**Kick-off: deposition module for the 200 mm cluster tool**

Customers who run our transfer module want to coat 200 mm wafers with silicon nitride and oxide on it. We need a single-wafer PECVD module: a free-standing rack with its own chamber, gas, power and high-vacuum equipment. We expect to build 20 a year. Aim for USD 150,000 each, built and tested.

**Docking.** The transfer module owns robot and slit valve. The opening is 240 x 32 mm, centred 1,100 mm above the floor, with two 8 mm dowels 300 mm apart and twelve M6 screws. The robot holds the wafer at 1,100 mm. It needs 6 mm free below that plane, and the wafer lifted 8 mm off its blade. From 900 to 1,400 mm high, only dowels and seal may pass the docking plane.

**Room.** At most 800 mm wide, 2,300 mm high and 1,350 mm deep behind the docking plane; 400 kg. It must stand safely undocked. Instruments have 19 inch panels.

**Process.**
- Wafer at 350 °C, within 30 minutes from cold
- 0.5 to 6 mbar; base pressure 1e-5 mbar
- Thickness within ±4%; film stress adjustable by recipe
- Nitrogen, SF6, N2O, ammonia and silane, 1.5 slm in total
- Chamber walls at 60 °C, 80 °C for baking; fluorine plasma cleaning

**Services.** 208 V three-phase, 30 A. Cold water at 20 °C, warm water at 60 to 80 °C, air at 5.5 bar. Exhaust of 400 m³/h through a 150 mm duct. The dry pump stands apart; its ISO-K80 connection comes up under the docking end, about 700 mm high.

**Safety and service.** Loss of exhaust, water, vacuum or a guard must cut the hazard without software. One person opens the chamber while docked, with at most 120 N.

**Making it.** We have machining, sheet metal, welding, electronics and a clean assembly room. Suppliers cover castings, forgings, extrusions, mouldings, ceramics, brazing, plating and vacuum components.

## Design

**Where the chamber can stand**

The wafer plane is fixed at 1,100 mm, and the chamber has to open from above while docked. My first idea is to put everything else under it. The chamber's underside comes out at 1,012 mm, and the pin lift, a matching network and the pump manifold hang below that, down to about 470 mm. Five gas lines, each with its valves, filter and flow controller in a row, need a box about 730 mm tall. That doesn't fit underneath, and a second cabinet alongside breaks the 800 mm width. So the rack stands behind the chamber and the chamber reaches out from it: power and turbopump low, generators and computer in the middle, gas box on top.

The 19 inch panels face sideways. Two 76 mm posts and a 484 mm opening make the rack 636 mm long. The chamber's axis is 340 mm in front of it. That distance comes from the lid, which carries a matching network 208 mm tall. Tipped back 45 degrees, the network misses the rack's recessed front panel by about 61 mm; with the chamber 70 mm closer it would strike.

For the frame I compare a welded steel one with slotted aluminium profile. The welded frame needs a jig, machining after welding, and paint. At 20 a year the price aim decides for profile, sawn, tapped in its cores and joined by M8 screws that are tightened through 7 mm holes. Each arm is a 38 x 76 profile backed by a 13 mm thick angle, which runs on through the rack, and a 45 degree strut. With 110 kg of chamber and lid, each arm bears 540 N at 340 mm. The strut meets it at about 307 mm, so it takes 540 x 340 / 307 x 1.41 = 0.85 kN, which is little for a 100 x 38 flat. The runners reach forward under the chamber, and the front castors stand at 465 mm. The chamber's axis is therefore 125 mm inside them, and its weight can't tip the module.

**Chamber and lid**

The body is one 6061 block, 410 x 400 x 163 mm. A casting risks porosity and needs a pattern; a welded box puts seams and distortion next to sealing faces. Milling 72 kg down to about 40 kg is wasteful, but acceptable for 20 bodies.

The atmosphere presses the lid down with 0.101 N/mm² over a 335 mm circle, about 9 kN. A 5 mm O-ring in a 3.8 mm deep dovetail is squeezed 24%, and the dovetail keeps it in place when the lid lifts. The lid's hinge leaves are slotted by 1 mm, so the vacuum can draw the lid down flat.

I estimate the lid with its equipment at 38 kg, 224 mm from the hinge: 84 N m. Two 200 N gas springs act at 140 mm and give 56 N m. The remaining 28 N m at the handle, 397 mm out, is 70 N. One spring has a locking sleeve that props the open lid.

**A platen that is both hot and live**

Adjustable film stress needs ion energy that I can set apart from the plasma. The showerhead gets 600 W at 13.56 MHz and the platen up to 500 W, phase-locked. Both electrodes must therefore be insulated, and one of them is hot.

Platen and back plate weigh about 3.5 kg. Heating them by 330 K takes 3.5 x 0.9 x 330 = 1,040 kJ, or about 10 minutes from a 1,700 W element before losses. The element is brazed between the two 6061 discs.

The platen's foot is sealed with FKM, yet its top lies only 3 mm under the platen, so a straight stem has no length to drop the heat. I fold it: a 32 mm tube with a 1.5 mm wall runs down through the foot, and a sleeve brings the path back up. That gives 108 mm of thin wall. At 400 °C it passes about 170 x 144e-6 x 340 / 0.108 = 77 W, which the warm water in the electrode base carries off. 6061 is weak when so hot, but one bar inside the tube makes only 1 MPa of hoop stress. Its creep at that heat has to be worked out before release and may call for a thicker wall.

Alumina insulates both electrodes. An earthed shield follows the platen at 3 mm, to keep plasma from burning behind it. At 6 mbar that makes 6 x 0.3 = 1.8 mbar cm, near nitrogen's easiest breakdown at about 1 mbar cm, so the gap can't be relied on: before release alumina must fill it, but for the 1 mm by which the hot platen grows, or the platen's voltage be shown too low to strike. That is still to be tested. Eight M5 screws on disc springs hold the upper electrode with 8 x 1.4 = 11 kN, against 5 kN of atmosphere and about 3 kN from the seals.

The gas has to cross the RF voltage too. A plain bore would light up inside, so it passes 80 mm of alumina with nineteen 0.8 mm capillaries. I estimate an 80 mbar drop at 2 slm, still to be measured.

I build both matching networks from cut plate and formed copper round bought vacuum capacitors, which serves the price aim.

**Handing over the wafer**

Three alumina pins rise 20 mm, from the platen at 1,090 mm to 1,110 mm. This lifts the wafer 10 mm off the blade. The edge ring stands 2.5 mm above the platen and leaves 7.5 mm under the wafer plane. A 25 mm air cylinder with a 10 mm rod pulls up with 412 mm² x 0.55 = 227 N. It sits 48 mm beside the guide shaft, and that 10.9 N m loads two ball bushes, 174 mm apart, with 63 N each; they are rated at 372 N. A welded bellows seals the motion.

**Even pumping, and its price**

One pump port would draw gas to one side. I use two, joined by a horseshoe manifold, behind a ring of 72 holes of 3.5 mm that throttles the flow all round. A throttle valve sets the pressure. A 260 l/s turbopump is meant to reach base pressure, and a bypass takes the process gas.

The pipes' 56 mm bore, which narrows to 52 mm in the manifold's junction, lets the line fit beside the lift and lower match, but in molecular flow a metre of it passes only 12.1 x 5.63³ / 100 = 22 l/s. The turbopump is mostly throttled by its pipe, so at 1e-5 mbar the chamber may give off at most 2.2e-4 mbar l/s, and less behind the ring's holes. That gas load is still to be summed; if it is higher, the line must be wider. Gate and angle valves, elbows and pumps are catalogue parts. The throttle valve is milled and turned round a bought stepper; flanges, manifold bows and tubes are made, then TIG welded. If the rotor crashes with 1 kN m, the beam that carries the pump puts 1,000 / 0.414 = 2.4 kN on each end, shared by two M8 screws. The gate valve's four lug screws take 1,000 / (4 x 0.066) = 3.8 kN each, sideways; whether they grip that firmly has yet to be calculated.

**Gas that must not escape**

Each line has a lockout valve, check valve, filter, flow controller and outlet valve. All but the lockout valve come out through the rear door on one laser-cut carrier. The supplies of N2O, ammonia and silane are welded to their stubs, so they have no face seal ahead of the extracted box. At 400 m³/h the exhaust runs at about 6.5 m/s through the collar, where a probe feeds a switch set to 40 Pa.

Relay contacts in series, not the computer, enable heat, RF and gas. Water and lid enable heat; vacuum and RF covers are added for RF; door, exhaust, header pressure and a running dry pump are added for the four process gases. The heaters, generators and electronics together draw less than 18 A a phase, even if I simply add their currents.

**Order of assembly**

Frame and sliding panels come first, then arms, foreline and pump line, gas box, and electrical bays. The chamber is built up on the bench with its electrode, lift and manifold, and slides onto the arms as one unit. Lid, lower match, hoses and covers follow, then helium and interlock tests.

**Against the brief**

- Docking: met. Opening, dowels and screws are as given; lift off the blade is 10 mm, room below 7.5 mm.
- Docking plane: not safely met. By their nominal sizes the jackets end 2 mm behind it, and the swinging lid's jacket passes about 1 mm behind it, but quilted cloth can bulge by more than that and touch the transfer module. Before release all of them must end further back, the one on the lid's front by being thinner; how far has to be measured on a sample, and the chamber's front will lose more heat. The model still has the jackets at their nominal sizes.
- Room: met. 712 mm over the stop buttons and about 740 mm with the mains cable's loop, 2,056 mm to the gas pigtails, 1,207 mm to the door knob.
- Mass: planned at 280 kg dry, which may prove 40 kg low. Either way it stays under 400 kg; to be weighed.
- Standing undocked: met for the chamber's weight; to be tested with the lid open. Sideways, where the base is narrowest, the tipping angle isn't shown and needs the centre of gravity.
- 19 inch panels: met, 482.6 mm in 484 mm.
- 350 °C in 30 minutes: about 10 minutes before losses; to be tested.
- Process and base pressure, ±4%, stress range, 1.5 slm, wall temperatures and resistance to cleaning: to be tested. Base pressure worries me most, because of the narrow line.
- Supply: met, less than 18 A of 30 A. Water and air: connections provided, flows to be tested.
- Exhaust: the collar suits the duct; the switch setting is to be tested.
- Dry pump: met. The ISO-K80 flange faces down at 695 mm; it reaches about 100 mm past the docking plane, below the restricted zone.
- Hazards cut without software: wired so; each chain to be tested.
- Lid force: 70 N calculated on an estimated mass; to be tested.
- USD 150,000: not costed; quotes are needed before release. The profile frame, cut sheet, catalogue vacuum parts and own matching networks serve it.

One weakness remains in the lift. It has no brake, and the atmosphere pushes its shaft upward with about 62 N. If the air fails under vacuum, the pins can creep up. The hard stop then holds the wafer about 4 mm below the showerhead. This stays open: the lift needs a rod lock, or a spring stronger than those 62 N, and neither is in the model yet.

design.py (build123d, millimetres) builds the pieces and their assembly, and ends with product, the parts list, where each made piece names the folder of its shop programs. Its other words: bodies: what moves as one, the first standing still; joins: how the copies of a body hold; joints: a tree, each at 0 in the pose drawn; stops: copies that meet at the end of a range; loops: pins that close a linkage; springs: their two ends; order: each copy with the way it comes from, and how far; show: about six seconds of the product at work; yearly: how many are made in a year; spec: the ratings, loads, sizes and flows of such a product; drives: what moves each axis; tools: tool points with their payload; harnesses: wires and cables with their ends, holds and runs, cut to length. Part 1 of 10:

FILE: design.py
"""Single-wafer PECVD process module for 200 mm wafers: a slotted-aluminium rack with a cantilevered chamber."""

from contextlib import contextmanager
from functools import cache
from math import cos, radians, sin, sqrt, tan

from build123d import *


# ---- Rack: x = 0 is the face toward the chamber
BAR, WIDE = 38, 76  # slotted profiles 38 x 38 and 38 x 76
GROOVE, GROOVE_LIP, GROOVE_DEEP, CORE = 8.2, 4.5, 12.5, 6.8
RACK_X, RACK_Y = 636, 584
OUTER, SIDE, INNER = RACK_Y / 2, RACK_Y / 2 - BAR / 2, RACK_Y / 2 - BAR
BAY, BAY_X = RACK_X - 2 * WIDE, -RACK_X / 2  # width and middle of the 19 inch openings
FRONT_X, REAR_X = -BAR / 2, BAR / 2 - RACK_X
Z_BASE, Z_ARM, Z_TIE, Z_GAS, Z_TOP = 154, 980, 1030, 1204, 1934
Z_BAY = Z_ARM - WIDE
ARM_L, ANGLE_T = 535, 13
STRUT_W, STRUT_RUN, STRUT_SCREWS = 100, 348, (26, 56)
ANGLE_SCREWS_X = (-500, -300, -120, 50, 270, 490)
CASTOR_X, CASTOR_PLATE, CASTOR_SCREW = (70 - RACK_X, -BAR, ARM_L - 70), (140, 15), 55
DRAWER_RAILS_X = (-132, -504)  # the power drawer slides on them
MIRROR_T, PANEL_LAP, GASKET_SQUEEZE = 1.2, 11, 1.6
VENT_Y, VENT_TOP, VENT_PITCH, VENTS = (-229, -50), 1804, 28.5, 19
STIFFENER_X = -358
UNIT, PANEL_W, PANEL_T, PANEL_HOLES = 44.45, 482.6, 3, 465.1  # rack 19, EIA-310
UNIT_HOLES = (6.35, UNIT / 2, UNIT - 6.35)
STRIP_Y, STRIP = 286, (16, 28, 3)  # face and section of the rack strips
Z_BLANK, Z_TAB = 537, 891
BULKHEAD_Z, BULKHEAD_SCREWS = (360, 626), (400, 586)
COVER_X, COVER_Z, COVER_OUT, COVER_T, COVER_SCREWS = 5, 824, 25, 1.5, (35, 480)
STOP_X, RESET_X, STOP_Z, DOCK_CABLE_X, Z_DOCK_PLUG = 68, 130, 872, 456, 580

# ---- Chamber: sizes from its axis
CHAMBER_X, Z_BODY, Z_LID, Z_WAFER = 340, 1012, 1175, 1100
BODY_X, BODY_Y, BODY_R, BODY_H = 205, 200, 3, Z_LID - Z_BODY
BORE, LEDGE_BORE, FLOOR_T, FLOOR_BORE, Z_LEDGE = 320, 312, 25, 170, 1076
SLIT, SLIT_R, SLIT_DEEP = (240, 32), 8.5, 104  # slit 200 low
DOVETAIL = (9, 3.8, 60)  # the lid seal's groove: floor, depth and flank
BODY_EYES, LID_EYES = [(x, y) for x in (-160, 160) for y in (-160, 160)], [(-140, -50), (140, -50)]  # for eye bolts
DOCK, DOCK_SEAL, DOCK_GROOVE, DOWEL_Y = (390, 150, 10), (260, 62, 20), (5.2, 3), 150
DOWEL_L, DOWEL_PROUD = 20, 8  # the dowels find their holes 7 before the seal touches
DOCK_SCREWS = [(y, z) for y in range(-180, 181, 72) for z in (-66, 62)]  # from the slit's middle
LEDGE_SCREWS = [(197, y) for y in (-150, -50, 50, 150)]
MOUNTS_X, MOUNT_Y = (-160, 72), 188
CLAW_R, CLAW_ANGLES = 55, (20, 135, 185, 280)  # round a pump port: each bolt drops clear of the rack's angle and of the electrode base
BAFFLE_T, BAFFLE_R, BAFFLE_HOLES, BAFFLE_HOLE_D = 4, 140, 72, 3.5  # the pumping ring
JACKET_T, JACKET_FRONT = 24, BODY_X - 2  # no jacket reaches the docking face
BODY_SNAPS, LID_SNAPS = [(-170, 25), (-185, 144), (150, 25), (175, 130)], [(-175, 14), (172, 14), (172, 46)]
GAUGE_Y, GAUGE_Z, WINDOW_Z, WINDOW_T = 50, 108, 92, 6
VACUUM_SWITCH, LID_SWITCH_X = (20, 50), 135  # 370 from the hinge, the lid's switch opens at 2 degrees
BASE_D, BASE_T, BASE_SCREW_R = 240, 32, 106
BASE_BORE, PILOT_H, BASE_WATER_R, BASE_WATER_Z = 43, 3, 78, 19
Z_FOOT = Z_BODY - BASE_T
SHROUD_Z, SHROUD_SCREWS, SHROUD_STRAPS = (855, 992), (25, 150, 210, 335), (888, 956)
PLATEN_D, PLATEN_T, Z_PLATEN, BACK_T = 228, 24, 1090, 8
STEM_D, STEM_BORE, STEM_SLEEVE, Z_STEM_END = 32, 29, (34, 37), 982  # 108 of thin wall pass 80 W at 400 C
STEM_FOOT, STEM_SPIGOT, STEM_SOCKET = 104, 47, 5
STEM_SCREW_R, SPACER_D, SPACER_T, BIAS_R, BIAS_ANGLE = 33, 108, 8, 34, 285
HEATER_R, HEATER_D, HEATER_TURN, HEATER_BEND, COLD_END, COLD_END_L = (48, 92), 8, 150, 14, (4, 9), 110
PROBE_X, RF_FILTER, RF_FILTER_X = -10, (50, 80, 95), -62
DARK_SPACE, SHIELD_WALL, SHIELD_FOOT, SHIELD_SCREW_R = 3, 4, (264, 6), 127  # the gap closes to 2 at 400 C
SHIELD_FLOOR = 3
STEM_GUARD, STEM_GUARD_T, STEM_GUARD_TAB = (20, 19, 78), 1, 15  # its wall from the axis, half width and depth
WAFER_D, WAFER_T = 200, 0.725

# ---- Pin lift
PIN_R, PIN_ANGLES, PIN_D, LIFT_STROKE = 70, (60, 180, 300), 3, 20
LIFT_ANGLE, SHAFT_D, SHAFT_Z = 15, 10, (641, 1026)
Z_SPLICE, SPLICE_STUD = 872, 10  # where the lift shaft screws into the guide shaft
LIFT_X, LIFT_Y = PIN_R * cos(radians(LIFT_ANGLE)), PIN_R * sin(radians(LIFT_ANGLE))
BRACKET_T, BRACKET_Y, Z_BRACKET, Z_GUIDE = 32, (-45, 84), 657, 860
Z_NOTCH, LIFT_WINDOW, Z_SEAT, CYLINDER_Y, LIFT_STOP_Y = 686, (722, 768), 793, 66, 77
Z_LIFT_ARM, BRACKET_SCREWS, YOKE_SCREWS = LIFT_WINDOW[1] - LIFT_STROKE, (-72, -56), (-28, 45)
BRACKET_DOWELS, BRACKET_DOWEL, NOSE_NUT_T = [(10, -64), (10, -22)], (4, 12), 6
DOWEL_SLOT = 6  # the outer dowel stands in a slot that points at the inner one
BELLOWS, BELLOWS_FREE, BELLOWS_FOLDS, Z_BELLOWS, COLLAR_BORE = (19, 37, 70), 74, 45, 900, SHAFT_D + 0.03
WELD_LIP, WELD_LIP_T, BELLOWS_FLANGE_T = 2, 0.5, 10  # thin lips take the bellows' end diaphragms
HOOP_W, HOOP_T, HOOP_KEY, BALL_BUSH = 18, 5, (7, 2), (19, 29)

# ---- Lid
LID_T, LID_FRONT, LID_OPEN = 60, 183, 45
Z_DECK = Z_LID + LID_T
HINGE_X, HINGE_Z, HINGE_Y, LEAF_T = 105, 1215, 130, 25
HINGE_PIN, PIN_SUNK, HINGE_BUSH_D, HINGE_FLOAT = (12, 35), 8.5, 15, 1
SPRING_Y, SPRING_FOOT, SPRING_HEAD, SPRING_L, SPRING_STROKE = 238, (430, 996), (290, 1195), 385, 150
ELECTRODE_D, INSULATOR_T, BACKING_T, SHOWER_T = 270, 20, 30, 10
ELECTRODE_SCREW_R, ELECTRODE_SEAT, PLENUM_R, BLOCKER_T = 105, 12, 116, 2
CUP_BORE, CUP_H, CUP_SHANK = 20, 22, 18  # the insulating cups of the electrode's screws
BREAK_D, BREAK_BORE, BREAK_PITCH, BREAK_MOUTH, BREAK_WELL = 20, 0.8, 1.5, 8, (130, 50)  # the gas break, and the well round it in the lid
SHOWER_SCREW_R, SHOWER_PITCH, SHOWER_FIELD, SHOWER_FACE = 125, 12, 212, 6
INLET, INLET_HEATER, LID_PROBE = (32, 48, 50), (9, 22), (45, 75)
WATER_X, WATER_Y, WATER_Z = 158, 165, 30  # warm water passage in the lid
INLET_COVER, INLET_POSTS = (-60, 138, -30, 150, 101.5), [(-35, 125), (110, 125)]
HANDLE_X, HANDLE_Y = 162, (60, 180)

# ---- Matching networks: z runs from the output end to the input end
MATCH, MATCH_T, MATCH_SKIN = (160, 165, 208), 6, 1.2
MATCH_FEET = [(x, y) for x in (-50, 50) for y in (-70, 70)]
MATCH_OUT, Z_TERMINAL, BUS_X, PILLAR_X, Z_MOTORS = (-24, -30), 18, 35, 70, 165
MATCH_CAPS, MATCH_COIL = [(BUS_X, -35), (BUS_X, 35)], (-33, 20)  # load and tune capacitors
COIL_TUBE, COIL_R, COIL_PITCH, COIL_TURNS, Z_COIL = (6, 1.2), 23, 9, 8.5, 28  # 1.55 uH, 132 ohm at 13.56 MHz
TAIL_Y, TAIL_R, Z_TAILS, TAIL_SOCKET = 34, 13.5, 140, 14  # the coil's tails
MATCH_BOARD, BOARD_T, STANDOFF_H = (-70, -4, -62, 40), 1.6, 6
MATCH_JACK, MATCH_SOCKET = (-30, 22), (-20, -46)
MATCH_LAMP, LIGHT_PIPE, RISER_HOLE = (-64, -19), (3, 32), 15
COVER_SWITCH, COVER_SWITCH_NOSE, COVER_SWITCH_AXIS, COVER_SWITCH_Y, HN_NUT_D = (16, 28, 20), 5, 15, -30, 23
MATCH_WATER = [(MATCH_COIL[0] + x, MATCH_COIL[1] + TAIL_Y) for x in (-COIL_R, COIL_R)]
UPPER_MATCH, RISER = (355, -117.5), (200, 20, 30)
LOWER_MATCH = (325, -110, 553.5)

# ---- Pump line
PIPE_D, PIPE_WALL, ELBOW_R, ELBOW_LEG = 60.3, 2, 76, 112
RING_GAP = 3.9  # between two flanges on a centring ring
SHOE_R, SHOE_START, SHOE_OUT, JUNCTION_HALF = 155, 73, 135, 15
Z_SHOE = Z_BODY - RING_GAP - 12 - ELBOW_LEG
PORT_X = SHOE_R * cos(radians(SHOE_START)) + ELBOW_R * sin(radians(SHOE_START))
PORT_Y = SHOE_R * sin(radians(SHOE_START)) - ELBOW_R * cos(radians(SHOE_START))
DROP_X, LINE_Y, LINE_Z = CHAMBER_X + SHOE_R * cos(radians(SHOE_OUT)), SHOE_R * sin(radians(SHOE_OUT)), 725
NECK_L, THROTTLE_T, THROTTLE_BORE = 40, 32, 60
THROTTLE_X = DROP_X - ELBOW_R - NECK_L - RING_GAP - THROTTLE_T / 2
SPOOL_NECK, LINE_BELLOWS, LINE_FOLDS, LINE_GIVE = 12 + WELD_LIP, (57, 76, 56), 10, (-10, 3)  # the throttle comes out once its flanges are 4.1 further apart
TIE_ROD_R, TIE_ROD_L, TIE_PLATE_D, TIE_PLATE_T = 52, 90, 120, 5
SPOOL_X, SPOOL_L, CONE_L, GATE_T, GATE_TOP = THROTTLE_X - THROTTLE_T / 2 - RING_GAP - SPOOL_NECK - LINE_BELLOWS[2] - WELD_LIP - TIE_PLATE_T, 89, 70, 60, 175
GATE_X = SPOOL_X - SPOOL_L - CONE_L - 12 - RING_GAP - GATE_T / 2
TURBO_X, TURBO_L, BACKING_AT, BACKING_UP = GATE_X - GATE_T / 2 - RING_GAP, 135, 104, 115
BYPASS_AT, STUB_L, VALVE_A, ANGLE_VALVE_L, HOSE_R = 43, 55, 65, 170, 85
BEAM_T, BEAM_H, BEAM_END, BEAM_SCREWS_Y = 20, 48, 228, (-218, -196, 196, 218)
BEAM_X, Z_BEAM = GATE_X - (GATE_T + BEAM_T) / 2, Z_ARM - ANGLE_T
PUMP_DRIVE, PUMP_DRIVE_AT = (160, 90, 70), (-85, -47)  # on the beam
COOLER_R, COOLER_AT, WATER_TUBE_R, WATER_TUBE_END, WATER_TUBE_ANGLES = 74, (88, 127), 88, 165, (-30, -50)
FORE_D, FORE_R, NOSE_R, FORE_L, FORE_TAIL = 88.9, 115, 100, 955, 160
FORE_START, FORE_YAW, FORE_RISE, TAIL_RISE = Vector(-435, -75, 556), -11.5, 15, 46
FORE_HANGERS, REAR_HANGER_T, FRONT_HANGER_T, Z_HANGER_SCREWS = (40, 850), 5, 6, 935  # along the foreline
SMALL_TAPS_ALONG, SMALL_STUB_L = (285, 545), 28  # its ports for the gauge and for the leak detector

# ---- Electrics
DRAWER, DRAWER_T, DRAWER_RIM, END_SCREW_IN = (406, 554, 216), 2, 20, 11
DRAWER_STUDS = [(x, z) for x in (-180, 180) for z in (30, 185)]
GUARD_SCREWS, END_SCREWS = [(x, 130 * (1.5 - k) - DRAWER[1] / 2) for x in (-193, 193) for k in range(4)], (-96, 0, 96)
RAILS_X, RAIL_L, ROWS_Y = (125, 37, -43, -130), 340, -245
PARTITION_Y, PARTITION_X, PARTITION_FOOT, PARTITION_STUDS = -486, (-180, 136), 30, (-140, 100)
MAINS_FILTER, MAINS_FILTER_AT = (170, 80, 40), (-15, 160)
INTERLOCK, INTERLOCK_AT, EARTH_STUDS = (170, 100), (45, 72), [(120, 110), (165, 100), (170, 45)]
SIDE_EARTH, BODY_EARTHS, LID_EARTH = (-445, 185), [(-10, 30), (-32, 146)], (-32, 40)  # earth studs on the drawer's side, and behind chamber and lid
BREAKER_X, SPARE_X, STATIONS_X, SWITCH_Z = 132, 37, (-64, -141), (100, 111)
OUTLETS = [(y, z) for y in (-392, -342) for z in (140, 85, 40)] + [(-500, z) for z in (55, 120)]  # from the drawer's front and floor
DRAWER_SOCKETS, DRAWER_GLANDS = [(-150, 130), (-150, 65), (-280, 130)], [(-150, 85), (-110, 60), (-65, 50), (45, 45)]
SOCKET_PLATE, SIGNAL_PLATE, PLATE_SCREW_PITCH = (-216, -66, 15, 171), (-316, -244, 48, 158), 96  # on the drawer's side
SPARE_HOLE, SPARE_HOLE_D = (-280, 64), 20
SHELF_X, SHELF_T = (-556, -80), 4
GENERATOR, GENERATOR_X, GENERATORS_Y = (340, 110, 190), -360, (-150, -32)
FILTER_DOOR, THUMB_SCREWS = (-68, 216, -110, 63), [(x, z) for x in (-50, 201) for z in (-100, 51)]
DRIVE_LATCH_X, DRIVE_DOOR_OPEN = 87, 90
PIANO_LEAF, PIANO_KNUCKLE, PIANO_PIN = (135, 20, 1), (4, 15), 2  # the drive door's hinge
PANEL_WINDOW, MULLION, LOOSE_PANEL_X = (195, 188), 18, -165

# ---- Gas box, inside
GAS_X, GAS_AXIS, GAS_Y = -255, 12.7, (-200, -155, -110, -65, -20)
Z_HEADER, VALVE_L, LOCKOUT_L, MFC_L, FILTER_L, CHECK_L = 1390, 71, 57, 124, 84, 62  # bead to bead: male and female ends take turns
HEADER_SWITCH_Y, HEADER_SWITCH_L = -190, 60
PIGTAILS, PIGTAIL_R, Z_PIGTAIL, COLLAR_AT, COLLAR = 2, 45, 2008, (-470, -165), (150, 50)
DOOR_GAP, DOOR_DEEP, DOOR_HINGES, LATCH_Y, LATCH_Z = 3, 12, (1370, 1770), -225, 1570

PX, NX, PY, NY, UP, DOWN = (Vector(v) for v in ((1, 0, 0), (-1, 0, 0), (0, 1, 0), (0, -1, 0), (0, 0, 1), (0, 0, -1)))
ORIGIN, BOTH, CUT = (0, 0, 0), (-1, 1), Mode.SUBTRACT
AL, AL_SHEET, AL_PROFILE, STEEL = "aluminium 6061-T6", "aluminium 5052-H32", "aluminium 6063-T6", "structural steel S355"
SS, SS_VACUUM, SS_GAS, ALUMINA = "stainless steel 304", "stainless steel 304L", "stainless steel 316L", "ceramic Al2O3"
# Cut edges are broken 0.2 to 0.5 before the coat: in the program, in the tumbler, or by hand on pieces too large or limp for it
# On made pieces the finish "chrome" is mirror-polished or ground steel, not plating
HARD_ANODISED, IVORY, PEEK = "#8d9094 anodised", "#f2efe6 ceramic", "#b8a888 plastic"
ANODISED, BLACK, BEIGE, CHROMATE, CLOTH = "#d3d9df anodised", "#232326 paint", "#d8cfa8 paint", "#b9b48e aluminium", "#6b7079 cloth"
PITCH = {3: 0.5, 4: 0.7, 5: 0.8, 6: 1, 8: 1.25, 10: 1.5, 12: 1.75}
LEAD_IN = (0.6, 2)  # depth and length of the 17 degree cone on which an O-ring rides up, ISO 3601-2
G18, G14, FACE_SEAL = (9.73, 0.907), (13.16, 1.337), (14.29, 1.411)  # G1/8, G1/4 and 9/16-18: diameter, pitch


# ======== Features, used inside BuildPart


def at(point, way=UP, across=None):
    """A place: the piece's z along way, its x along across."""
    return Location(Plane(origin=point, z_dir=way, x_dir=across or (PX if abs(Vector(way).X) < 1e-9 else UP.cross(Vector(way)))))


def polar(r, angle, z=0):
    return Vector(r * cos(radians(angle)), r * sin(radians(angle)), z)


def circle_of(r, count, z=0, start=0):
    return [polar(r, start + 360 * k / count, z) for k in range(count)]


def bevel(leg):
    """In place of a corner's radius: a chamfer."""
    return -leg


def outline(corners, plane=Plane.XY):
    """A sketch through corners (u, v), or (u, v, radius) where they are round."""
    points, ends = [Vector(c[0], c[1]) for c in corners], []
    for k, p in enumerate(points):
        r = corners[k][2] if len(corners[k]) > 2 else 0
        a, b = (points[k - 1] - p).normalized(), (points[(k + 1) % len(points)] - p).normalized()
        half = radians(a.get_angle(b)) / 2
        ends.append((p + a * (r / tan(half)), p + (a + b).normalized() * (r / sin(half) - r), p + b * (r / tan(half))) if r > 0 else (p - a * r, None, p - b * r))
    with BuildSketch(plane) as sketch:
        with BuildLine():
            for k, (first, middle, last) in enumerate(ends):
                if (first - ends[k - 1][2]).length > 1e-6:
                    Line(ends[k - 1][2], first)
                if middle is not None:
                    ThreePointArc(first, middle, last)
                elif first != last:
                    Line(first, last)
        make_face()
    return sketch.sketch


def prism(corners, start, end, plane=Plane.XY, mode=Mode.ADD):
    extrude(outline(corners, plane.offset(start)), amount=end - start, dir=plane.z_dir, mode=mode)


def oblong(u0, u1, v0, v1, r=0):
    return [(u0, v0, r), (u1, v0, r), (u1, v1, r), (u0, v1, r)]


def slab(x0, x1, y0, y1, z0, z1, r=0, mode=Mode.ADD):
    prism(oblong(x0, x1, y0, y1, r), z0, z1, mode=mode)


def pad(wide, deep, z0, z1, r=0, mode=Mode.ADD):
    slab(-wide / 2, wide / 2, -deep / 2, deep / 2, z0, z1, r, mode)


def boss(d, length, points=(ORIGIN,), way=UP, mode=Mode.ADD):
    with Locations(*[at(p, way) for p in points]):
        Cylinder(d / 2, length, align=(Align.CENTER, Align.CENTER, Align.MIN), mode=mode)


def drill(d, depth, points=(ORIGIN,), way=UP):
    boss(d, depth, points, way, CUT)


def thread_of(size):
    """Diameter and pitch; a plain number is a metric coarse thread."""
    return size if isinstance(size, tuple) else (size, PITCH[size])


def tap(size, depth, points=(ORIGIN,), way=UP):
    drill(thread_of(size)[0], depth, points, way)


def stud(size, shoulder, tip):
    """The corners (radius, z) of a threaded end, from its relief at the shoulder to the axis at its tip."""
    d, pitch = thread_of(size)
    root, onward = d / 2 - 0.75 * pitch, pitch if tip > shoulder else -pitch
    return [(root, shoulder), (root, shoulder + 2 * onward), (d / 2, shoulder + 2 * onward), (d / 2, tip, bevel(0.7 * pitch)), (0, tip)]


def hexagon(flats, z0, z1, plane=Plane.XY, mode=Mode.ADD):
    prism([(p.X, p.Y) for p in circle_of(flats / sqrt(3), 6)], z0, z1, plane, mode)


def spanner_flats(flats, z0, z1):
    for s in BOTH:
        slab(-flats, flats, s * flats / 2, s * flats, z0, z1, mode=CUT)


def turned(profile, place=Location(), mode=Mode.ADD):
    """A body of revolution through (radius, z)."""
    plane = Plane(place)
    revolve(outline(profile, Plane(plane.origin, plane.x_dir, -plane.y_dir)), Axis(plane.origin, plane.z_dir), mode=mode)


def ring(inside, outside, z0, z1, place=Location(), mode=Mode.ADD):
    turned(oblong(inside / 2, outside / 2, z0, z1), place, mode)


def groove_of(size):
    """Inside, outside and depth of a face groove that squeezes an O-ring (bore, cord) by 24%."""
    bore, cord = size
    return bore - 0.3 * cord, bore + 2.3 * cord, 0.76 * cord


def seal_groove(size, point, out=UP):
    inside, outside, deep = groove_of(size)
    ring(inside, outside, -deep, 0, at(point, out), CUT)


def slots(points, length, wide, depth, angle=0, plane=Plane.XY):
    with BuildSketch(plane) as sketch:
        with Locations(*points):
            SlotOverall(length, wide, rotation=angle)
    extrude(sketch.sketch, amount=depth, dir=plane.z_dir, mode=CUT)


def folded(path, t, start, end, plane=Plane.XY, radius=1):
    """Sheet of thickness t that lies to the left of path, bent at its corners with an inside radius of so many t."""
    points = [Vector(*p) for p in path]
    lefts = [UP.cross(b - a).normalized() for a, b in zip(points, points[1:])]
    near, far = [], []
    for k, p in enumerate(points):
        a, b = lefts[max(k - 1, 0)], lefts[min(k, len(lefts) - 1)]
        q, turn = p + (a + b) * (t / (1 + a.dot(b))), a.cross(b).Z
        radii = (0, 0) if abs(turn) < 1e-9 else ((radius + 1) * t, radius * t)[::1 if turn > 0 else -1]
        near.append((p.X, p.Y, radii[0]))
        far.append((q.X, q.Y, radii[1]))
    prism(near + far[::-1], start, end, plane)


def lip(a, b, out, t, high):
    """A flange bent up from the edge a to b of a sheet that lies on z = 0."""
    plane = Plane(origin=a, x_dir=out, z_dir=out.cross(UP))
    folded([(0, 0), (2 * t, 0), (2 * t, high)], t, 0, (Vector(b) - Vector(a)).dot(plane.z_dir), plane)


def tray(wide, deep, high, t):
    x, y = wide / 2 - 2 * t, deep / 2 - 2 * t
    pad(2 * x, 2 * y, 0, t)
    for s in BOTH:
        lip((s * x, -y, 0), (s * x, y, 0), PX * s, t, high)
        lip((-x, s * y, 0), (x, s * y, 0), PY * s, t, high)


def bend(d, wall, radius, angle):
    """Tube that leaves the origin along z and curves toward x."""
    with BuildSketch() as section:
        Circle(d / 2)
        Circle(d / 2 - wall, mode=CUT)
    revolve(section.sketch, Axis((radius, 0, 0), PY), angle)


def kf_flange(size, length, place=Location()):
    """KF16 or KF40 flange, its face on z = 0."""
    rim, recess, tube, bore = {16: (15, 8.6, 10, 8), 40: (27.5, 20.6, 22.25, 20)}[size]
    turned([(bore, 2.5), (recess, 2.5), (recess, 0), (rim, 0), (rim, 3), (tube, 3 + (rim - tube) * tan(radians(15))), (tube, length), (bore, length)], place)


def iso_flange(outside, recess, bore, holes=0):
    """ISO-F flange with so many bolt holes, or ISO-K flange with its claw groove; its face on z = 0."""
    ring(bore, outside, 0, 12)
    drill(recess, 4.5)
    if holes:
        drill(9, 12, circle_of(outside / 2 - 10, holes, start=180 / holes))
    else:
        ring(outside - 15, outside - 5, 10, 12, mode=CUT)


# ======== The list of pieces: each function below says what its piece is made of, or what is bought

PIECES = {}


def made(name, material, finish, **more):
    def listed(function):
        PIECES[name] = {"folder": function.__name__.removeprefix("make_"), "material": material, "finish": finish, **more}
        return cache(function)

    return listed


def bought(name, sold_as, material, finish, grams, **more):
    def listed(function):
        PIECES[name] = {"bought": sold_as, "material": material, "finish": finish, "grams": grams, **more}
        return cache(function)

    return listed


def threads(size, length, points=(ORIGIN,), way=UP, male=False):
    d, pitch = thread_of(size)
    return [{"male": male, "d": d, "pitch": pitch, "from": list(Vector(p)), "to": list(Vector(p) + way * length)} for p in points]


# ======== Standard parts


@cache
def make_screw(kind, d, length, vented=False):
    key = {3: 2.5, 4: 3, 5: 4, 6: 5, 8: 6}[d] if kind == "Cap" else {3: 2, 4: 2.5, 5: 3, 6: 4, 8: 5}[d]
    with BuildPart() as screw:
        boss(d, length, way=DOWN)
        if kind == "Cap":
            r = {3: 5.5, 4: 7, 5: 8.5, 6: 10, 8: 13}[d] / 2
            turned([(0, 0), (r, 0), (r, 0.9 * d), (r - 0.1 * d, d), (0, d)])
            hexagon(key, 0.45 * d, d, mode=CUT)
        elif kind == "Button":
            r, high = {3: 5.7, 4: 7.6, 5: 9.5, 6: 10.5, 8: 14}[d] / 2, 0.55 * d
            turned([(0, 0), (r, 0), (r, 0.15 * high), (0.9 * r, 0.4 * high), (0.45 * r, high), (0, high)])
            hexagon(key, 0.4 * high, high, mode=CUT)
        elif kind == "Countersunk":
            turned([(0, 0), (1.12 * d, 0), (d / 2, -0.62 * d), (0, -0.62 * d)])
            hexagon(key, -0.44 * d, 0, mode=CUT)
        elif kind == "Hexagon":
            hexagon({6: 10, 8: 13}[d], 0, 0.66 * d)
        else:
            hexagon(d / 2, -d / 2, 0, mode=CUT)
        if vented:
            drill(d / 4, length + d, [(0, 0, -length)])
    return screw.part


@cache
def make_nut(d):
    flats, high = {4: (7, 3.2), 6: (10, 5.2)}[d]
    with BuildPart() as nut:
        hexagon(flats, 0, high)
        drill(d, high)
    return nut.part


PRESS_NUTS, NUT_COLLAR = {3: (5.5, 3), 4: (7, 3.2), 5: (8, 4)}, 1.8  # across flats, height
NUT_HOLES = {d: d + 1.5 for d in PRESS_NUTS}


@cache
def make_press_nut(d):
    hole, (flats, high) = NUT_HOLES[d], PRESS_NUTS[d]
    with BuildPart() as nut:
        hexagon(flats, 0, high)
        boss(hole + 0.08, NUT_COLLAR, way=DOWN)  # its knurl bites into the sheet
        drill(d, high + NUT_COLLAR, [DOWN * NUT_COLLAR])
    return nut.part


def nut_holes(d, depth, points, way=UP):
    drill(NUT_HOLES[d], depth, points, way)


WASHERS = {4: (4.3, 9, 0.8), 5: (5.3, 10, 1), 6: (6.4, 12, 1.6)}  # ISO 7089


@cache
def make_washer(d):
    bore, outside, thick = WASHERS[d]
    with BuildPart() as washer:
        ring(bore, outside, 0, thick)
    return washer.part


@cache
def make_o_ring(bore, cord):
    with BuildPart() as seal:
        Torus((bore + cord) / 2, cord / 2)
    return seal.part


@cache
def make_slot_nut(d):
    half = [(6.75, 0), (6.75, -4), (4.35, -6.4)]
    with BuildPart() as nut:
        prism([(3.9, 1.2), (3.9, 0), *half, *[(-u, v) for u, v in half[::-1]], (-3.9, 0), (-3.9, 1.2)], -10, 10, Plane.YZ)
        drill(d, 8, [(0, 0, 1.2)], DOWN)
    return nut.part


CENTRING = {"KF16": (17, 16, 18), "KF40": (41, 40, 42), "ISO63": (69.7, 67, 75.6), "ISO80": (82.7, 80, 88.3), "ISO100": (101.7, 99, 107.3)}  # lips, bore, O-ring


@cache
def make_centring_ring(size):
    lips, bore, web = CENTRING[size]
    with BuildPart() as carrier:
        ring(bore, lips, -4, 4)
        ring(bore, web, -RING_GAP / 2, RING_GAP / 2)
    return carrier.part


def make_centring_seal(size):
    return make_o_ring(CENTRING[size][2], 5 if size.startswith("KF") else 5.3)


@cache
def make_outer_ring(size):
    """Bears the bolts' load outside an ISO ring's O-ring."""
    bore = CENTRING[size][2] + 2 * 5.3 - 0.2
    with BuildPart() as spacer:
        ring(bore, bore + 6, -RING_GAP / 2, RING_GAP / 2)
    return spacer.part


def kf_jaw(flange, bore, side):
    """One jaw of a KF clamp; the one at -y carries the swing bolt and its wing nut."""
    rim = flange / 2 + 7.5
    flank = [(r, 4.97 + (flange / 2 - r) * tan(radians(15))) for r in (bore / 2, flange / 2 + 1)]
    with BuildPart() as jaw:
        turned([(bore / 2, 8), (rim, 8), (rim, -8), (bore / 2, -8), *[(r, -z) for r, z in flank], *flank[::-1]])
        slab(rim - 4, rim + 14, -9, 9, -8, 8)  # lugs
        slab(-rim - 9, 3 - rim, -5, 5, -8, 8, 3)  # hinge
        slab(-2 * rim, 2 * rim, 0, -2 * side * rim, -8, 8, mode=CUT)
        if side < 0:
            boss(8, 14, [(rim + 8, -9, 0)], NY)
            slab(rim + 6.5, rim + 9.5, -25, -15, -12, 12)
    return jaw.part


KF40_CLAMP, KF16_CLAMP = "two-jaw KF40 clamp with wing nut", "two-jaw KF16 clamp with wing nut"


@bought("KF40 clamp jaw", KF40_CLAMP, "aluminium", "aluminium", 42)
def make_kf40_clamp_jaw():
    return kf_jaw(55, 47, 1)


@bought("KF40 clamp bolt jaw", KF40_CLAMP, "aluminium", "aluminium", 48)
def make_kf40_clamp_bolt_jaw():
    return kf_jaw(55, 47, -1)


@bought("KF16 clamp jaw", KF16_CLAMP, "aluminium", "aluminium", 25)
def make_kf16_clamp_jaw():
    return kf_jaw(30, 22, 1)


@bought("KF16 clamp bolt jaw", KF16_CLAMP, "aluminium", "aluminium", 31)
def make_kf16_clamp_bolt_jaw():
    return kf_jaw(30, 22, -1)


def shoulder_screw(d, length):
    thread, tip, head, high = {8: (6, 11, 13, 5.5), 12: (10, 16, 18, 9)}[d]  # ISO 7379
    r, top = d / 2 - 0.015, length + high
    with BuildPart() as screw:
        turned([(0, -tip), (thread / 2, -tip), (thread / 2, 0), (r, 0), (r, length), (head / 2, length), (head / 2, top), (0, top)])
        hexagon(d / 2, top - high / 2, top, mode=CUT)
    return screw.part


@bought("Clinch stud", "self-clinching flush stud M4 x 12, stainless", SS, "stainless", 1.3, threads=threads(4, 9, [(0, 0, 3)], male=True))
def make_clinch_stud():
    with BuildPart() as part:
        boss(4, 12)
        boss(4.08, 2)  # ribs that bite into the sheet
    return part.part


HIDDEN_HEAD = (7.4, 1.9)  # the blind hole for a concealed-head stud


@bought("Hidden stud", "concealed-head self-clinching stud M4 x 8, stainless", SS, "stainless", 1.3, threads=threads(4, 8, male=True))
def make_hidden_stud():
    with BuildPart() as part:
        boss(4, 8)
        boss(HIDDEN_HEAD[0] + 0.06, HIDDEN_HEAD[1], way=DOWN)
    return part.part


STEPPER = "NEMA stepper motor 17, 42 x 34, D shaft 5, 0.26 N m, 24 V 1 A"
STEPPER_HOLES = [(x, y, 0) for x in (-15.5, 15.5) for y in (-15.5, 15.5)]  # NEMA 17


@bought("Stepper case", STEPPER, "steel and copper", "black paint", 200, threads=threads(3, 5, STEPPER_HOLES, DOWN))
def make_stepper_case():
    with BuildPart() as case:
        pad(42, 42, -34, 0)
        chamfer(case.edges().filter_by(Axis.Z), 4)
        boss(22, 2)
        drill(3, 5, STEPPER_HOLES, DOWN)
        drill(5.1, 30, [(0, 0, 2)], DOWN)
    return case.part


@bought("Stepper shaft", STEPPER, "steel", "stainless", 7)
def make_stepper_shaft():
    with BuildPart() as shaft:
        boss(5, 43.5, [(0, 0, 16)], DOWN)
        slab(2, 3, -3, 3, 4, 16, mode=CUT)
    return shaft.part


def hose_elbow(rise):
    with BuildPart() as elbow:
        boss(G18[0], 6, way=DOWN)
        hexagon(16, 0, rise - 10)
        pad(15, 15, rise - 10, rise + 8, 3)
        boss(14, 20, [(0, 0, rise)], PX)
        drill(6, rise + 6, [(0, 0, -6)])
        drill(7, 24, [(20, 0, rise)], NX)
    return elbow.part


ELBOW_RISE = (16, 36)


@bought("Hose elbow", "push-in swivel elbow G1/8, 10 mm hose, brass with FKM seals, to 120 C", "brass", "brass", 28, threads=threads(G18, 6, way=DOWN, male=True))
def make_hose_elbow():
    return hose_elbow(ELBOW_RISE[0])


@bought("Long hose elbow", "push-in extended elbow G1/8, 10 mm hose, brass with FKM seals, to 120 C", "brass", "brass", 50, threads=threads(G18, 6, way=DOWN, male=True))
def make_long_hose_elbow():
    return hose_elbow(ELBOW_RISE[1])


@bought("Tie mount", "self-adhesive cable tie mount 25 x 25", "PA6", "white plastic", 2)
def make_tie_mount():
    with BuildPart() as mount:
        pad(25, 25, 0, 2, 2)
        pad(12, 8, 2, 6)
        pad(6, 8, 2, 4, mode=CUT)
    return mount.part


@bought("Hose fitting", "push-in fitting G1/8, 10 mm hose, straight, brass with FKM seals, to 120 C", "brass", "brass", 20, threads=threads(G18, 6, way=DOWN, male=True))
def make_hose_fitting():
    with BuildPart() as fitting:
        boss(G18[0], 6, way=DOWN)
        hexagon(16, 0, 12)
        boss(15, 24)
        drill(6, 30, [(0, 0, -6)])
    return fitting.part


@bought("Port plug", "taper screw plug R1/8, hexagon socket, stainless", SS_GAS, "stainless", 4, threads=threads(G18, 8, way=DOWN, male=True))
def make_port_plug():
    with BuildPart() as plug:
        boss(G18[0], 8, way=DOWN)
        hexagon(5, -4, 0, mode=CUT)
    return plug.part


def switch_block():
    with BuildPart() as block:
        pad(36, 14, 0, 10, 2)
        drill(4.5, 10, [(-11, 0, 0), (11, 0, 0)])
    return block.part


@bought("Interlock switch", "coded magnetic safety interlock switch 24 V, 2 NC, 36 x 14", "PBT-GF30", "red plastic", 15)
def make_interlock_switch():
    return switch_block()


@bought("Interlock magnet", "coded magnet for a safety interlock, 36 x 14", "PBT-GF30", "red plastic", 12)
def make_interlock_magnet():
    return switch_block()


COVER_SWITCH_SCREWS = [(-COVER_SWITCH_NOSE - COVER_SWITCH[0] / 2, s * 9) for s in BOTH]


@bought("Cover switch", "limit switch with ball plunger, worked from any side, closes at 0.4 of 1.5 mm travel, contact 24 V, with cable", "PBT-GF30", "black plastic", 18)
def make_cover_switch():
    (deep, wide, high), nose = COVER_SWITCH, COVER_SWITCH_NOSE
    with BuildPart() as switch:
        slab(-nose - deep, -nose, -wide / 2, wide / 2, 0, high, 2)
        turned([(0, -nose), (4.5, -nose), (4.5, -2), (3, -2), (3, 0, 1.9), (0, 0)], at(UP * COVER_SWITCH_AXIS, PX))
        drill(3.4, high, flat(COVER_SWITCH_SCREWS))
    return switch.part


# ======== Frame


def cores(cells, z=0):
    return [((k - (cells - 1) / 2) * BAR, 0, z) for k in range(cells)]


def profile(cells, length, tapped=()):
    """Slotted profile along z, one or two cells wide along x; its cores are tapped M8 at the ends named."""
    face = BAR / 2
    half = [(GROOVE / 2, face), (GROOVE / 2, face - GROOVE_LIP), (10, face - GROOVE_LIP), (10, face - 6.5), (4, face - GROOVE_DEEP)]
    groove = outline(half + [(-u, v) for u, v in half[::-1]])
    hollow = outline([(s * u, s * v) for s in BOTH for u, v in ((6.5, -16), (6.5, -11.5), (12.5, -5.5), (12.5, 5.5), (6.5, 11.5), (6.5, 16))])
    with BuildSketch() as section:
        RectangleRounded(cells * BAR, BAR, 3)
        with Locations(*[Location(c, a) for c in cores(cells) for a in (0, 180)], Location(cores(cells)[0], 90), Location(cores(cells)[-1], -90)):
            add(groove, mode=CUT)
        with Locations(*cores(cells)):
            Circle(CORE / 2, mode=CUT)
        if cells == 2:
            add(hollow, mode=CUT)
    extrude(section.sketch, amount=length, dir=UP)
    for z in tapped:
        tap(8, 25, cores(cells, z), DOWN if z else UP)


SIDE_RAIL_Z, TOP_RAIL_Z, GAS_RAIL_Z = (Z_ARM - BAR, Z_GAS + BAR), Z_TOP - BAR / 2, Z_GAS + BAR / 2


def post(cross_x, cross_z):
    with BuildPart() as part:
        profile(2, Z_TOP - Z_BASE, [0])
        levels = [z + s * BAR / 2 for z in SIDE_RAIL_Z for s in BOTH] + [TOP_RAIL_Z]
        drill(7, WIDE, [(-BAR, 0, z - Z_BASE) for z in levels], PX)  # the key reaches the rails' screws through these
        drill(7, BAR, [(cross_x, -BAR / 2, z - Z_BASE) for z in cross_z], PY)
    return part.part


@made("Front post", AL_PROFILE, ANODISED)
def make_front_post():
    return post(BAR / 2, (Z_TIE - BAR / 2, Z_TIE + BAR / 2, GAS_RAIL_Z, TOP_RAIL_Z))


@made("Rear post", AL_PROFILE, ANODISED)
def make_rear_post():
    return post(-BAR / 2, (GAS_RAIL_Z, TOP_RAIL_Z))


@made("Runner", AL_PROFILE, ANODISED)
def make_runner():
    keys = (BAR / 2, WIDE - BAR / 2, RACK_X - WIDE + BAR / 2, RACK_X - BAR / 2)
    with BuildPart() as runner:
        profile(1, RACK_X + ARM_L)
        drill(7, BAR, [(-BAR / 2, 0, z) for z in (*keys, *(-x for x in DRAWER_RAILS_X))], PX)
        drill(7, BAR, [(0, -BAR / 2, z) for z in keys], PY)
    return runner.part


def rail(cells, length):
    with BuildPart() as part:
        profile(cells, length, [0, length])
    return part.part


@made("Wide side rail", AL_PROFILE, ANODISED)
def make_wide_side_rail():
    return rail(2, BAY)


@made("Top side rail", AL_PROFILE, ANODISED)
def make_top_side_rail():
    return rail(1, BAY)


@made("Wide cross rail", AL_PROFILE, ANODISED)
def make_wide_cross_rail():
    return rail(2, 2 * INNER)


@made("Cross rail", AL_PROFILE, ANODISED)
def make_cross_rail():
    return rail(1, 2 * INNER)


CAP_T, CAP_PEG_L, CAP_BLADE_T = 3, 10, 1.6


@made("Arm", AL_PROFILE, ANODISED)
def make_arm():
    with BuildPart() as arm:
        profile(2, ARM_L - CAP_T)
    return arm.part


def end_cap(cells):
    with BuildPart() as cap:
        pad(cells * BAR, BAR, 0, CAP_T, 3)
        boss(CORE + 0.04, CAP_PEG_L, cores(cells), DOWN)
        for x, _, _ in cores(cells)[1:]:  # the first peg locates; the second is a blade, free along the cores' pitch
            for s in BOTH:
                slab(x + s * CAP_BLADE_T / 2, x + s * CORE, -CORE, CORE, -CAP_PEG_L, 0, mode=CUT)
    return cap.part


@bought("Arm cap", "end cap for slotted profile 38 x 76", "PA6", "#303236 plastic", 11)
def make_arm_cap():
    return end_cap(2)


@bought("Runner cap", "end cap for slotted profile 38 x 38", "PA6", "#303236 plastic", 5)
def make_runner_cap():
    return end_cap(1)


FORE_WAY = polar(cos(radians(FORE_RISE)), FORE_YAW, sin(radians(FORE_RISE)))
FORE_SIDE = polar(1, FORE_YAW + 90)
REAR_HUNG, FRONT_HUNG = (FORE_START + FORE_WAY * s for s in FORE_HANGERS)
REAR_HANGER_AT, REAR_HANGER_HOLES = at(REAR_HUNG, UP, polar(1, FORE_YAW)), [(18, s * 38, Z_ARM - REAR_HUNG.Z) for s in BOTH]
FRONT_HANGER_HOLES = [(s * 18, 0, 0) for s in BOTH]
SHELF_SCREWS = [(x, s * (INNER - 30)) for x in (SHELF_X[0] + 20, SHELF_X[1] - 20) for s in BOTH]
SERVICE_Y, SERVICE_X, SERVICE_PITCH = 214, (56, 478), 84  # water manifolds, pilot valves and loop box on the angles


def arm_angle(side):
    """Along x as it lies in the rack, the heel's outside corner on the x axis."""
    def across(y):
        return side * (abs(y) - INNER)

    section = [(0, 0), (0, -WIDE), (-ANGLE_T, -WIDE, 5), (-ANGLE_T, -ANGLE_T, 8), (-WIDE, -ANGLE_T, 5), (-WIDE, 0)]
    with BuildPart() as angle:
        prism([(side * c[0], *c[1:]) for c in section], SHELF_X[0], ARM_L, Plane.YZ)
        drill(9, ANGLE_T, [(x, 0, BAR / 2 - WIDE) for x in ANGLE_SCREWS_X] + [(x, 0, -BAR) for x in (FRONT_X, FRONT_X - BAR)], NY * side)
        drill(9, ANGLE_T, [(CHAMBER_X + x, across(MOUNT_Y), 0) for x in MOUNTS_X], DOWN)
        tap(6, ANGLE_T, [(x, across(y), 0) for x, y in SHELF_SCREWS if y > 0], DOWN)
        tap(8, ANGLE_T, [(BEAM_X, across(y), 0) for y in BEAM_SCREWS_Y if y > 0], DOWN)
        tap(5, ANGLE_T, [(x + s * SERVICE_PITCH / 2, across(SERVICE_Y), 0) for x in SERVICE_X for s in BOTH], DOWN)
        if side < 0:
            tap(6, ANGLE_T, on(Pos(FRONT_HUNG.X, 0, Z_HANGER_SCREWS - Z_ARM), FRONT_HANGER_HOLES), PY)
    return angle.part


@made("Near angle", AL, "aluminium")
def make_near_angle():
    return arm_angle(-1)


@made("Far angle", AL, "aluminium")
def make_far_angle():
    return arm_angle(1)


@made("Strut", AL, ANODISED)
def make_strut():
    """Along x with its long edge on y = 0, mitred at 45 degrees to post and arm."""
    half = STRUT_RUN / sqrt(2)
    with BuildPart() as strut:
        prism([(-half, 0), (half, 0), (half - STRUT_W, STRUT_W), (STRUT_W - half, STRUT_W)], -BAR / 2, BAR / 2)
        for s in BOTH:
            inward, seats = Vector(-s, -1, 0).normalized(), [Vector(s * half, 0, 0) + Vector(-s, 1, 0).normalized() * d for d in STRUT_SCREWS]
            drill(9, ANGLE_T, seats, inward)
            drill(15, 60, [p + inward * ANGLE_T for p in seats], inward)
    return strut.part


@made("Castor plate", AL, "aluminium")
def make_castor_plate():
    long, thick = CASTOR_PLATE
    with BuildPart() as plate:
        pad(long, 50, 0, thick)
        tap(12, thick)
        drill(9, thick, [(s * CASTOR_SCREW, 0, 0) for s in BOTH])
        drill(15, thick - 8, [(s * CASTOR_SCREW, 0, 0) for s in BOTH])
    return plate.part


CASTOR, CASTOR_H = "levelling castor, stem M12 x 14, wheel 50, screw-down pad, 250 kg", Z_BASE - BAR - CASTOR_PLATE[1]


@bought("Castor", CASTOR, "aluminium", "#e8e4da paint", 900, threads=threads(12, 14, male=True))
def make_castor():
    with BuildPart() as castor:
        boss(12, 14)
        boss(72, 16, way=DOWN)
        prism([(-42, -16), (36, -16), (58, -55, 12), (58, -82, 6), (-42, -82, 6)], -30, 30, Plane.XZ)
        slab(10, 60, -14, 14, -82, -40, mode=CUT)
        boss(50, 28, [(38, -14, 33 - CASTOR_H)], PY)  # the wheel, lifted clear by the pad
    return castor.part


@bought("Castor pad", CASTOR, "PA6", "black plastic", 80)
def make_castor_pad():
    with BuildPart() as foot:
        turned([(0, -82), (14, -82), (14, 12 - CASTOR_H), (25, 9 - CASTOR_H), (25, -CASTOR_H), (0, -CASTOR_H)], Pos(-15, 0, 0))
    return foot.part


# ======== Panels in the grooves

SIDE_OPENING, FRONT_OPENING, REAR_OPENING = (BAY, Z_TOP - BAR - Z_GAS - WIDE), (2 * INNER, Z_TOP - Z_GAS - 2 * BAR), (2 * INNER, Z_GAS - Z_BASE)


def lapped(opening, lap, t, mode=Mode.ADD):
    """An opening's rectangle with a lap into each groove, notched at the corners."""
    x, y = opening[0] / 2, opening[1] / 2
    quarter = [(x + lap, y), (x, y), (x, y + lap)]
    half = quarter + [(-u, v) for u, v in quarter[::-1]]
    prism(half + [(-u, -v) for u, v in half], -t / 2, t / 2, mode=mode)


def panel_gasket(opening):
    with BuildPart() as gasket:
        lapped(opening, GROOVE_DEEP, GROOVE + GASKET_SQUEEZE)
        lapped(opening, PANEL_LAP, MIRROR_T, CUT)
        pad(opening[0] - 3, opening[1] - 3, -GROOVE, GROOVE, mode=CUT)
    return gasket.part


@bought("Side gasket", "panel gasket strip for slot 8, 2.2 m", "rubber EPDM", "black rubber", 110)
def make_side_gasket():
    return panel_gasket(SIDE_OPENING)


@bought("Front gasket", "panel gasket strip for slot 8, 2.3 m", "rubber EPDM", "black rubber", 115)
def make_front_gasket():
    return panel_gasket(FRONT_OPENING)


@bought("Rear gasket", "panel gasket strip for slot 8, 3.1 m", "rubber EPDM", "black rubber", 155)
def make_rear_gasket():
    return panel_gasket(REAR_OPENING)


@made("Side panel", SS, "chrome")
def make_side_panel():
    with BuildPart() as panel:
        lapped(SIDE_OPENING, PANEL_LAP, MIRROR_T)
    return panel.part


@made("Panel stiffener", AL_PROFILE, ANODISED)
def make_panel_stiffener():
    with BuildPart() as bar:
        pad(25, SIDE_OPENING[1] - 4, 0, 10)
    return bar.part


@made("Front panel", SS, "chrome")
def make_front_panel():
    top = VENT_TOP - (Z_GAS + Z_TOP) / 2
    with BuildPart() as panel:
        lapped(FRONT_OPENING, PANEL_LAP, MIRROR_T)
        slots([(sum(VENT_Y) / 2, top - k * VENT_PITCH) for k in range(VENTS)], VENT_Y[1] - VENT_Y[0], 7, 2, plane=Plane.XY.offset(-1))
    return panel.part

@made("Rear panel", SS, "chrome")
def make_rear_panel():
    with BuildPart() as panel:
        lapped(REAR_OPENING, PANEL_LAP, MIRROR_T)
        slots([(y, REAR_OPENING[1] / 2 - 40 - k * 20) for y in GENERATORS_Y for k in range(8)], 96, 7, 2, plane=Plane.XY.offset(-1))  # generators' air
    return panel.part


# ======== 19 inch bays

STRIP_HOLE = (BAY - PANEL_HOLES) / 2


def strip_fixings(length):
    return [0] if length < UNIT else [s * (length / 2 - 2 * UNIT + 14) for s in BOTH]


def rack_strip(length, holes):
    """An angle about the middle of its length: one leg lies on the post at x = 0, the tapped one on y = 0."""
    face, leg, t = STRIP
    with BuildPart() as strip:
        prism([(0, 0), (face, 0), (face, t), (t, t), (t, leg), (0, leg)], -length / 2, length / 2)
        tap(5, t, [(STRIP_HOLE, 0, z) for z in holes], PY)
        drill(6.6, t, [(0, STRIP_Y - SIDE, z) for z in strip_fixings(length)], PX)
    return strip.part


def unit_holes(units):
    return [(k - units / 2) * UNIT + z for k in range(units) for z in UNIT_HOLES]


@made("Long rack strip", STEEL, "zinc steel")
def make_long_rack_strip():
    return rack_strip(15 * UNIT, unit_holes(15))


@made("Short rack strip", STEEL, "zinc steel")
def make_short_rack_strip():
    return rack_strip(5 * UNIT, unit_holes(5))


@made("Filler tab", STEEL, "zinc steel")
def make_filler_tab():
    return rack_strip(20, [0])


def panel_holes(units):
    return [(s * PANEL_HOLES / 2, u * (units * UNIT / 2 - UNIT_HOLES[2]), 0) for s in BOTH for u in BOTH]


def rack_panel(units):
    pad(PANEL_W, units * UNIT - 0.8, 0, PANEL_T, 1)
    drill(6.6, PANEL_T, panel_holes(units))


@made("Upper blank", AL_SHEET, BLACK)
def make_upper_blank():
    with BuildPart() as panel:
        rack_panel(5)
    return panel.part


@made("Lower blank", AL_SHEET, BLACK)
def make_lower_blank():
    with BuildPart() as panel:
        rack_panel(6)
    return panel.part


@made("Window panel", AL_SHEET, BLACK)
def make_window_panel():
    """Its two openings take half-width instruments, which are no part of the module."""
    wide, high = PANEL_WINDOW
    with BuildPart() as panel:
        rack_panel(5)
        for s in BOTH:
            slab(s * MULLION / 2, s * (MULLION / 2 + wide), -high / 2, high / 2, 0, PANEL_T, 2, CUT)
    return panel.part


Z_FILLER = Z_BLANK + 6 * UNIT
FILLER_HOLES = [(s * PANEL_HOLES / 2, z, 0) for s in BOTH for z in (UNIT / 2, Z_TAB - Z_FILLER)]


@made("Filler panel", AL_SHEET, "#e6edf5 paint")
def make_filler_panel():
    with BuildPart() as panel:
        slab(-PANEL_W / 2, PANEL_W / 2, 0.5, 99.5, 0, PANEL_T, 1)
        drill(6.6, PANEL_T, FILLER_HOLES)
    return panel.part


BULKHEAD_SOCKET = (200, 490)


@made("Bulkhead", AL_SHEET, BEIGE)
def make_bulkhead():
    """Its face on x = 0, its lower edge on z = 0."""
    low, high = BULKHEAD_Z
    with BuildPart() as sheet:
        folded([(-32, -INNER), (0, -INNER), (0, INNER), (-32, INNER)], 2, 0, high - low)
        drill(6.6, 2 * INNER, [(FRONT_X, -INNER, z - low) for z in BULKHEAD_SCREWS], PY)
        drill(28, 2, [(0, 16, 600 - low)], NX)
        slots([(88, 520 - low)], 78, 36, -2, 90, Plane.YZ)
        y, z = BULKHEAD_SOCKET
        slab(-2, 0, y - SOCKET[1] / 2, y + SOCKET[1] / 2, z - low - SOCKET[0] / 2, z - low + SOCKET[0] / 2, mode=CUT)
    return sheet.part


def side_cover(side, *buttons):
    """Lies on its face, x along the arm, y = 0 at the arm's top; the top flange reaches over the arm."""
    t, low = COVER_T, side * (COVER_Z - Z_ARM)
    x0, x1, top = COVER_X + 2 * t, ARM_L - 2 * t, -side * t
    with BuildPart() as cover:
        prism([(x0, top), (x1, top), (x1, low, 20), (x0, low)], 0, t)
        lip((x0, top, 0), (x1, top, 0), PY * side, t, COVER_OUT + BAR - 4)
        for x, out in ((x0, NX), (x1, PX)):
            lip((x, top, 0), (x, low + side * 22, 0), out, t, COVER_OUT - 0.5)
        drill(22.3, t, [(x, side * (STOP_Z - Z_ARM), 0) for x in buttons])
        drill(6.6, t, [(x, 0, COVER_OUT + BAR / 2) for x in COVER_SCREWS], PY * side)
    return cover.part


@made("Near side cover", SS, "chrome")
def make_near_side_cover():
    return side_cover(-1, STOP_X)


@made("Far side cover", SS, "chrome")
def make_far_side_cover():
    return side_cover(1, STOP_X, RESET_X)


STOP = "emergency stop button with yellow guard collar 42, hole 22, twist release, 2 NC"
STOP_DEEP = 47
STOP_TERMINALS = {f"{block}{pin}": (x, y, -STOP_DEEP) for block, x in ((1, -5), (2, 5)) for pin, y in ((1, -14), (2, 14))}


@bought("Stop button body", STOP, "PA6", "yellow plastic", 14, threads=threads((22, 1.5), 12.5, [(0, 0, -13)], male=True))
def make_stop_button_body():
    with BuildPart() as body:
        turned([(0, -13), (11, -13), (11, 0), (21, 0), (21, 3), (17, 5), (17, 13, 1.2), (9.2, 13), (9.2, 5), (0, 5)])
    return body.part


@bought("Stop button head", STOP, "PA6", "red plastic", 14)
def make_stop_button_head():
    with BuildPart() as head:
        turned([(0, 10), (9, 10), (9, 20), (20, 20, 1.5), (20, 39, 9), (0, 39)])
    return head.part


@bought("Stop button nut", STOP, "PA6", "grey plastic", 4, threads=threads((22, 1.5), 6, [(0, 0, -COVER_T)], DOWN))
def make_stop_button_nut():
    with BuildPart() as nut:
        ring(22, 29, -COVER_T - 6, -COVER_T)
    return nut.part


@bought("Stop button contacts", STOP, "PA6", "grey plastic", 28)
def make_stop_button_contacts():
    with BuildPart() as contacts:
        pad(29.5, 29.5, -19, -13, 2)
        pad(20, 38, -STOP_DEEP, -19)
        drill(4.5, 6, list(STOP_TERMINALS.values()))
    return contacts.part


RESET, RESET_DEEP = "flush push button, blue, hole 22, 1 NO, 24 V, with leads", 30


@bought("Reset button", RESET, "PA6", "#2a4fb0 plastic", 18, threads=threads((22, 1.5), 12.5, [(0, 0, -13)], male=True))
def make_reset_button():
    with BuildPart() as button:
        turned([(0, -RESET_DEEP), (9, -RESET_DEEP), (9, -13), (11, -13), (11, 0), (14.5, 0), (14.5, 5, 1.5), (10.5, 5), (10.5, 3), (10, 3), (10, 5, 1), (0, 5)])
    return button.part


@bought("Reset button nut", RESET, "PA6", "grey plastic", 4, threads=threads((22, 1.5), 6, [(0, 0, -COVER_T)], DOWN))
def make_reset_button_nut():
    with BuildPart() as nut:
        hexagon(27, -COVER_T - 6, -COVER_T)
        drill(22, 10, way=DOWN)
    return nut.part


# ======== Chamber

LID_SEAL, BASE_SEAL, STEM_SEAL, BELLOWS_SEAL, WINDOW_SEAL = (330, 5), (182, 4), (86, 3), (24, 2.5), (30, 2.5)
GAUGE_SEAL, RF_GASKET = (16, 2), (352, 2.5)
GAUGE_PORTS = [(-BODY_X, s * GAUGE_Y, GAUGE_Z) for s in BOTH]
SWITCH_PORT = (-BODY_X, *VACUUM_SWITCH)
REAR_PORTS = [*GAUGE_PORTS, SWITCH_PORT]
DOCK_DOWELS = [(BODY_X, s * DOWEL_Y, Z_WAFER - Z_BODY) for s in BOTH]
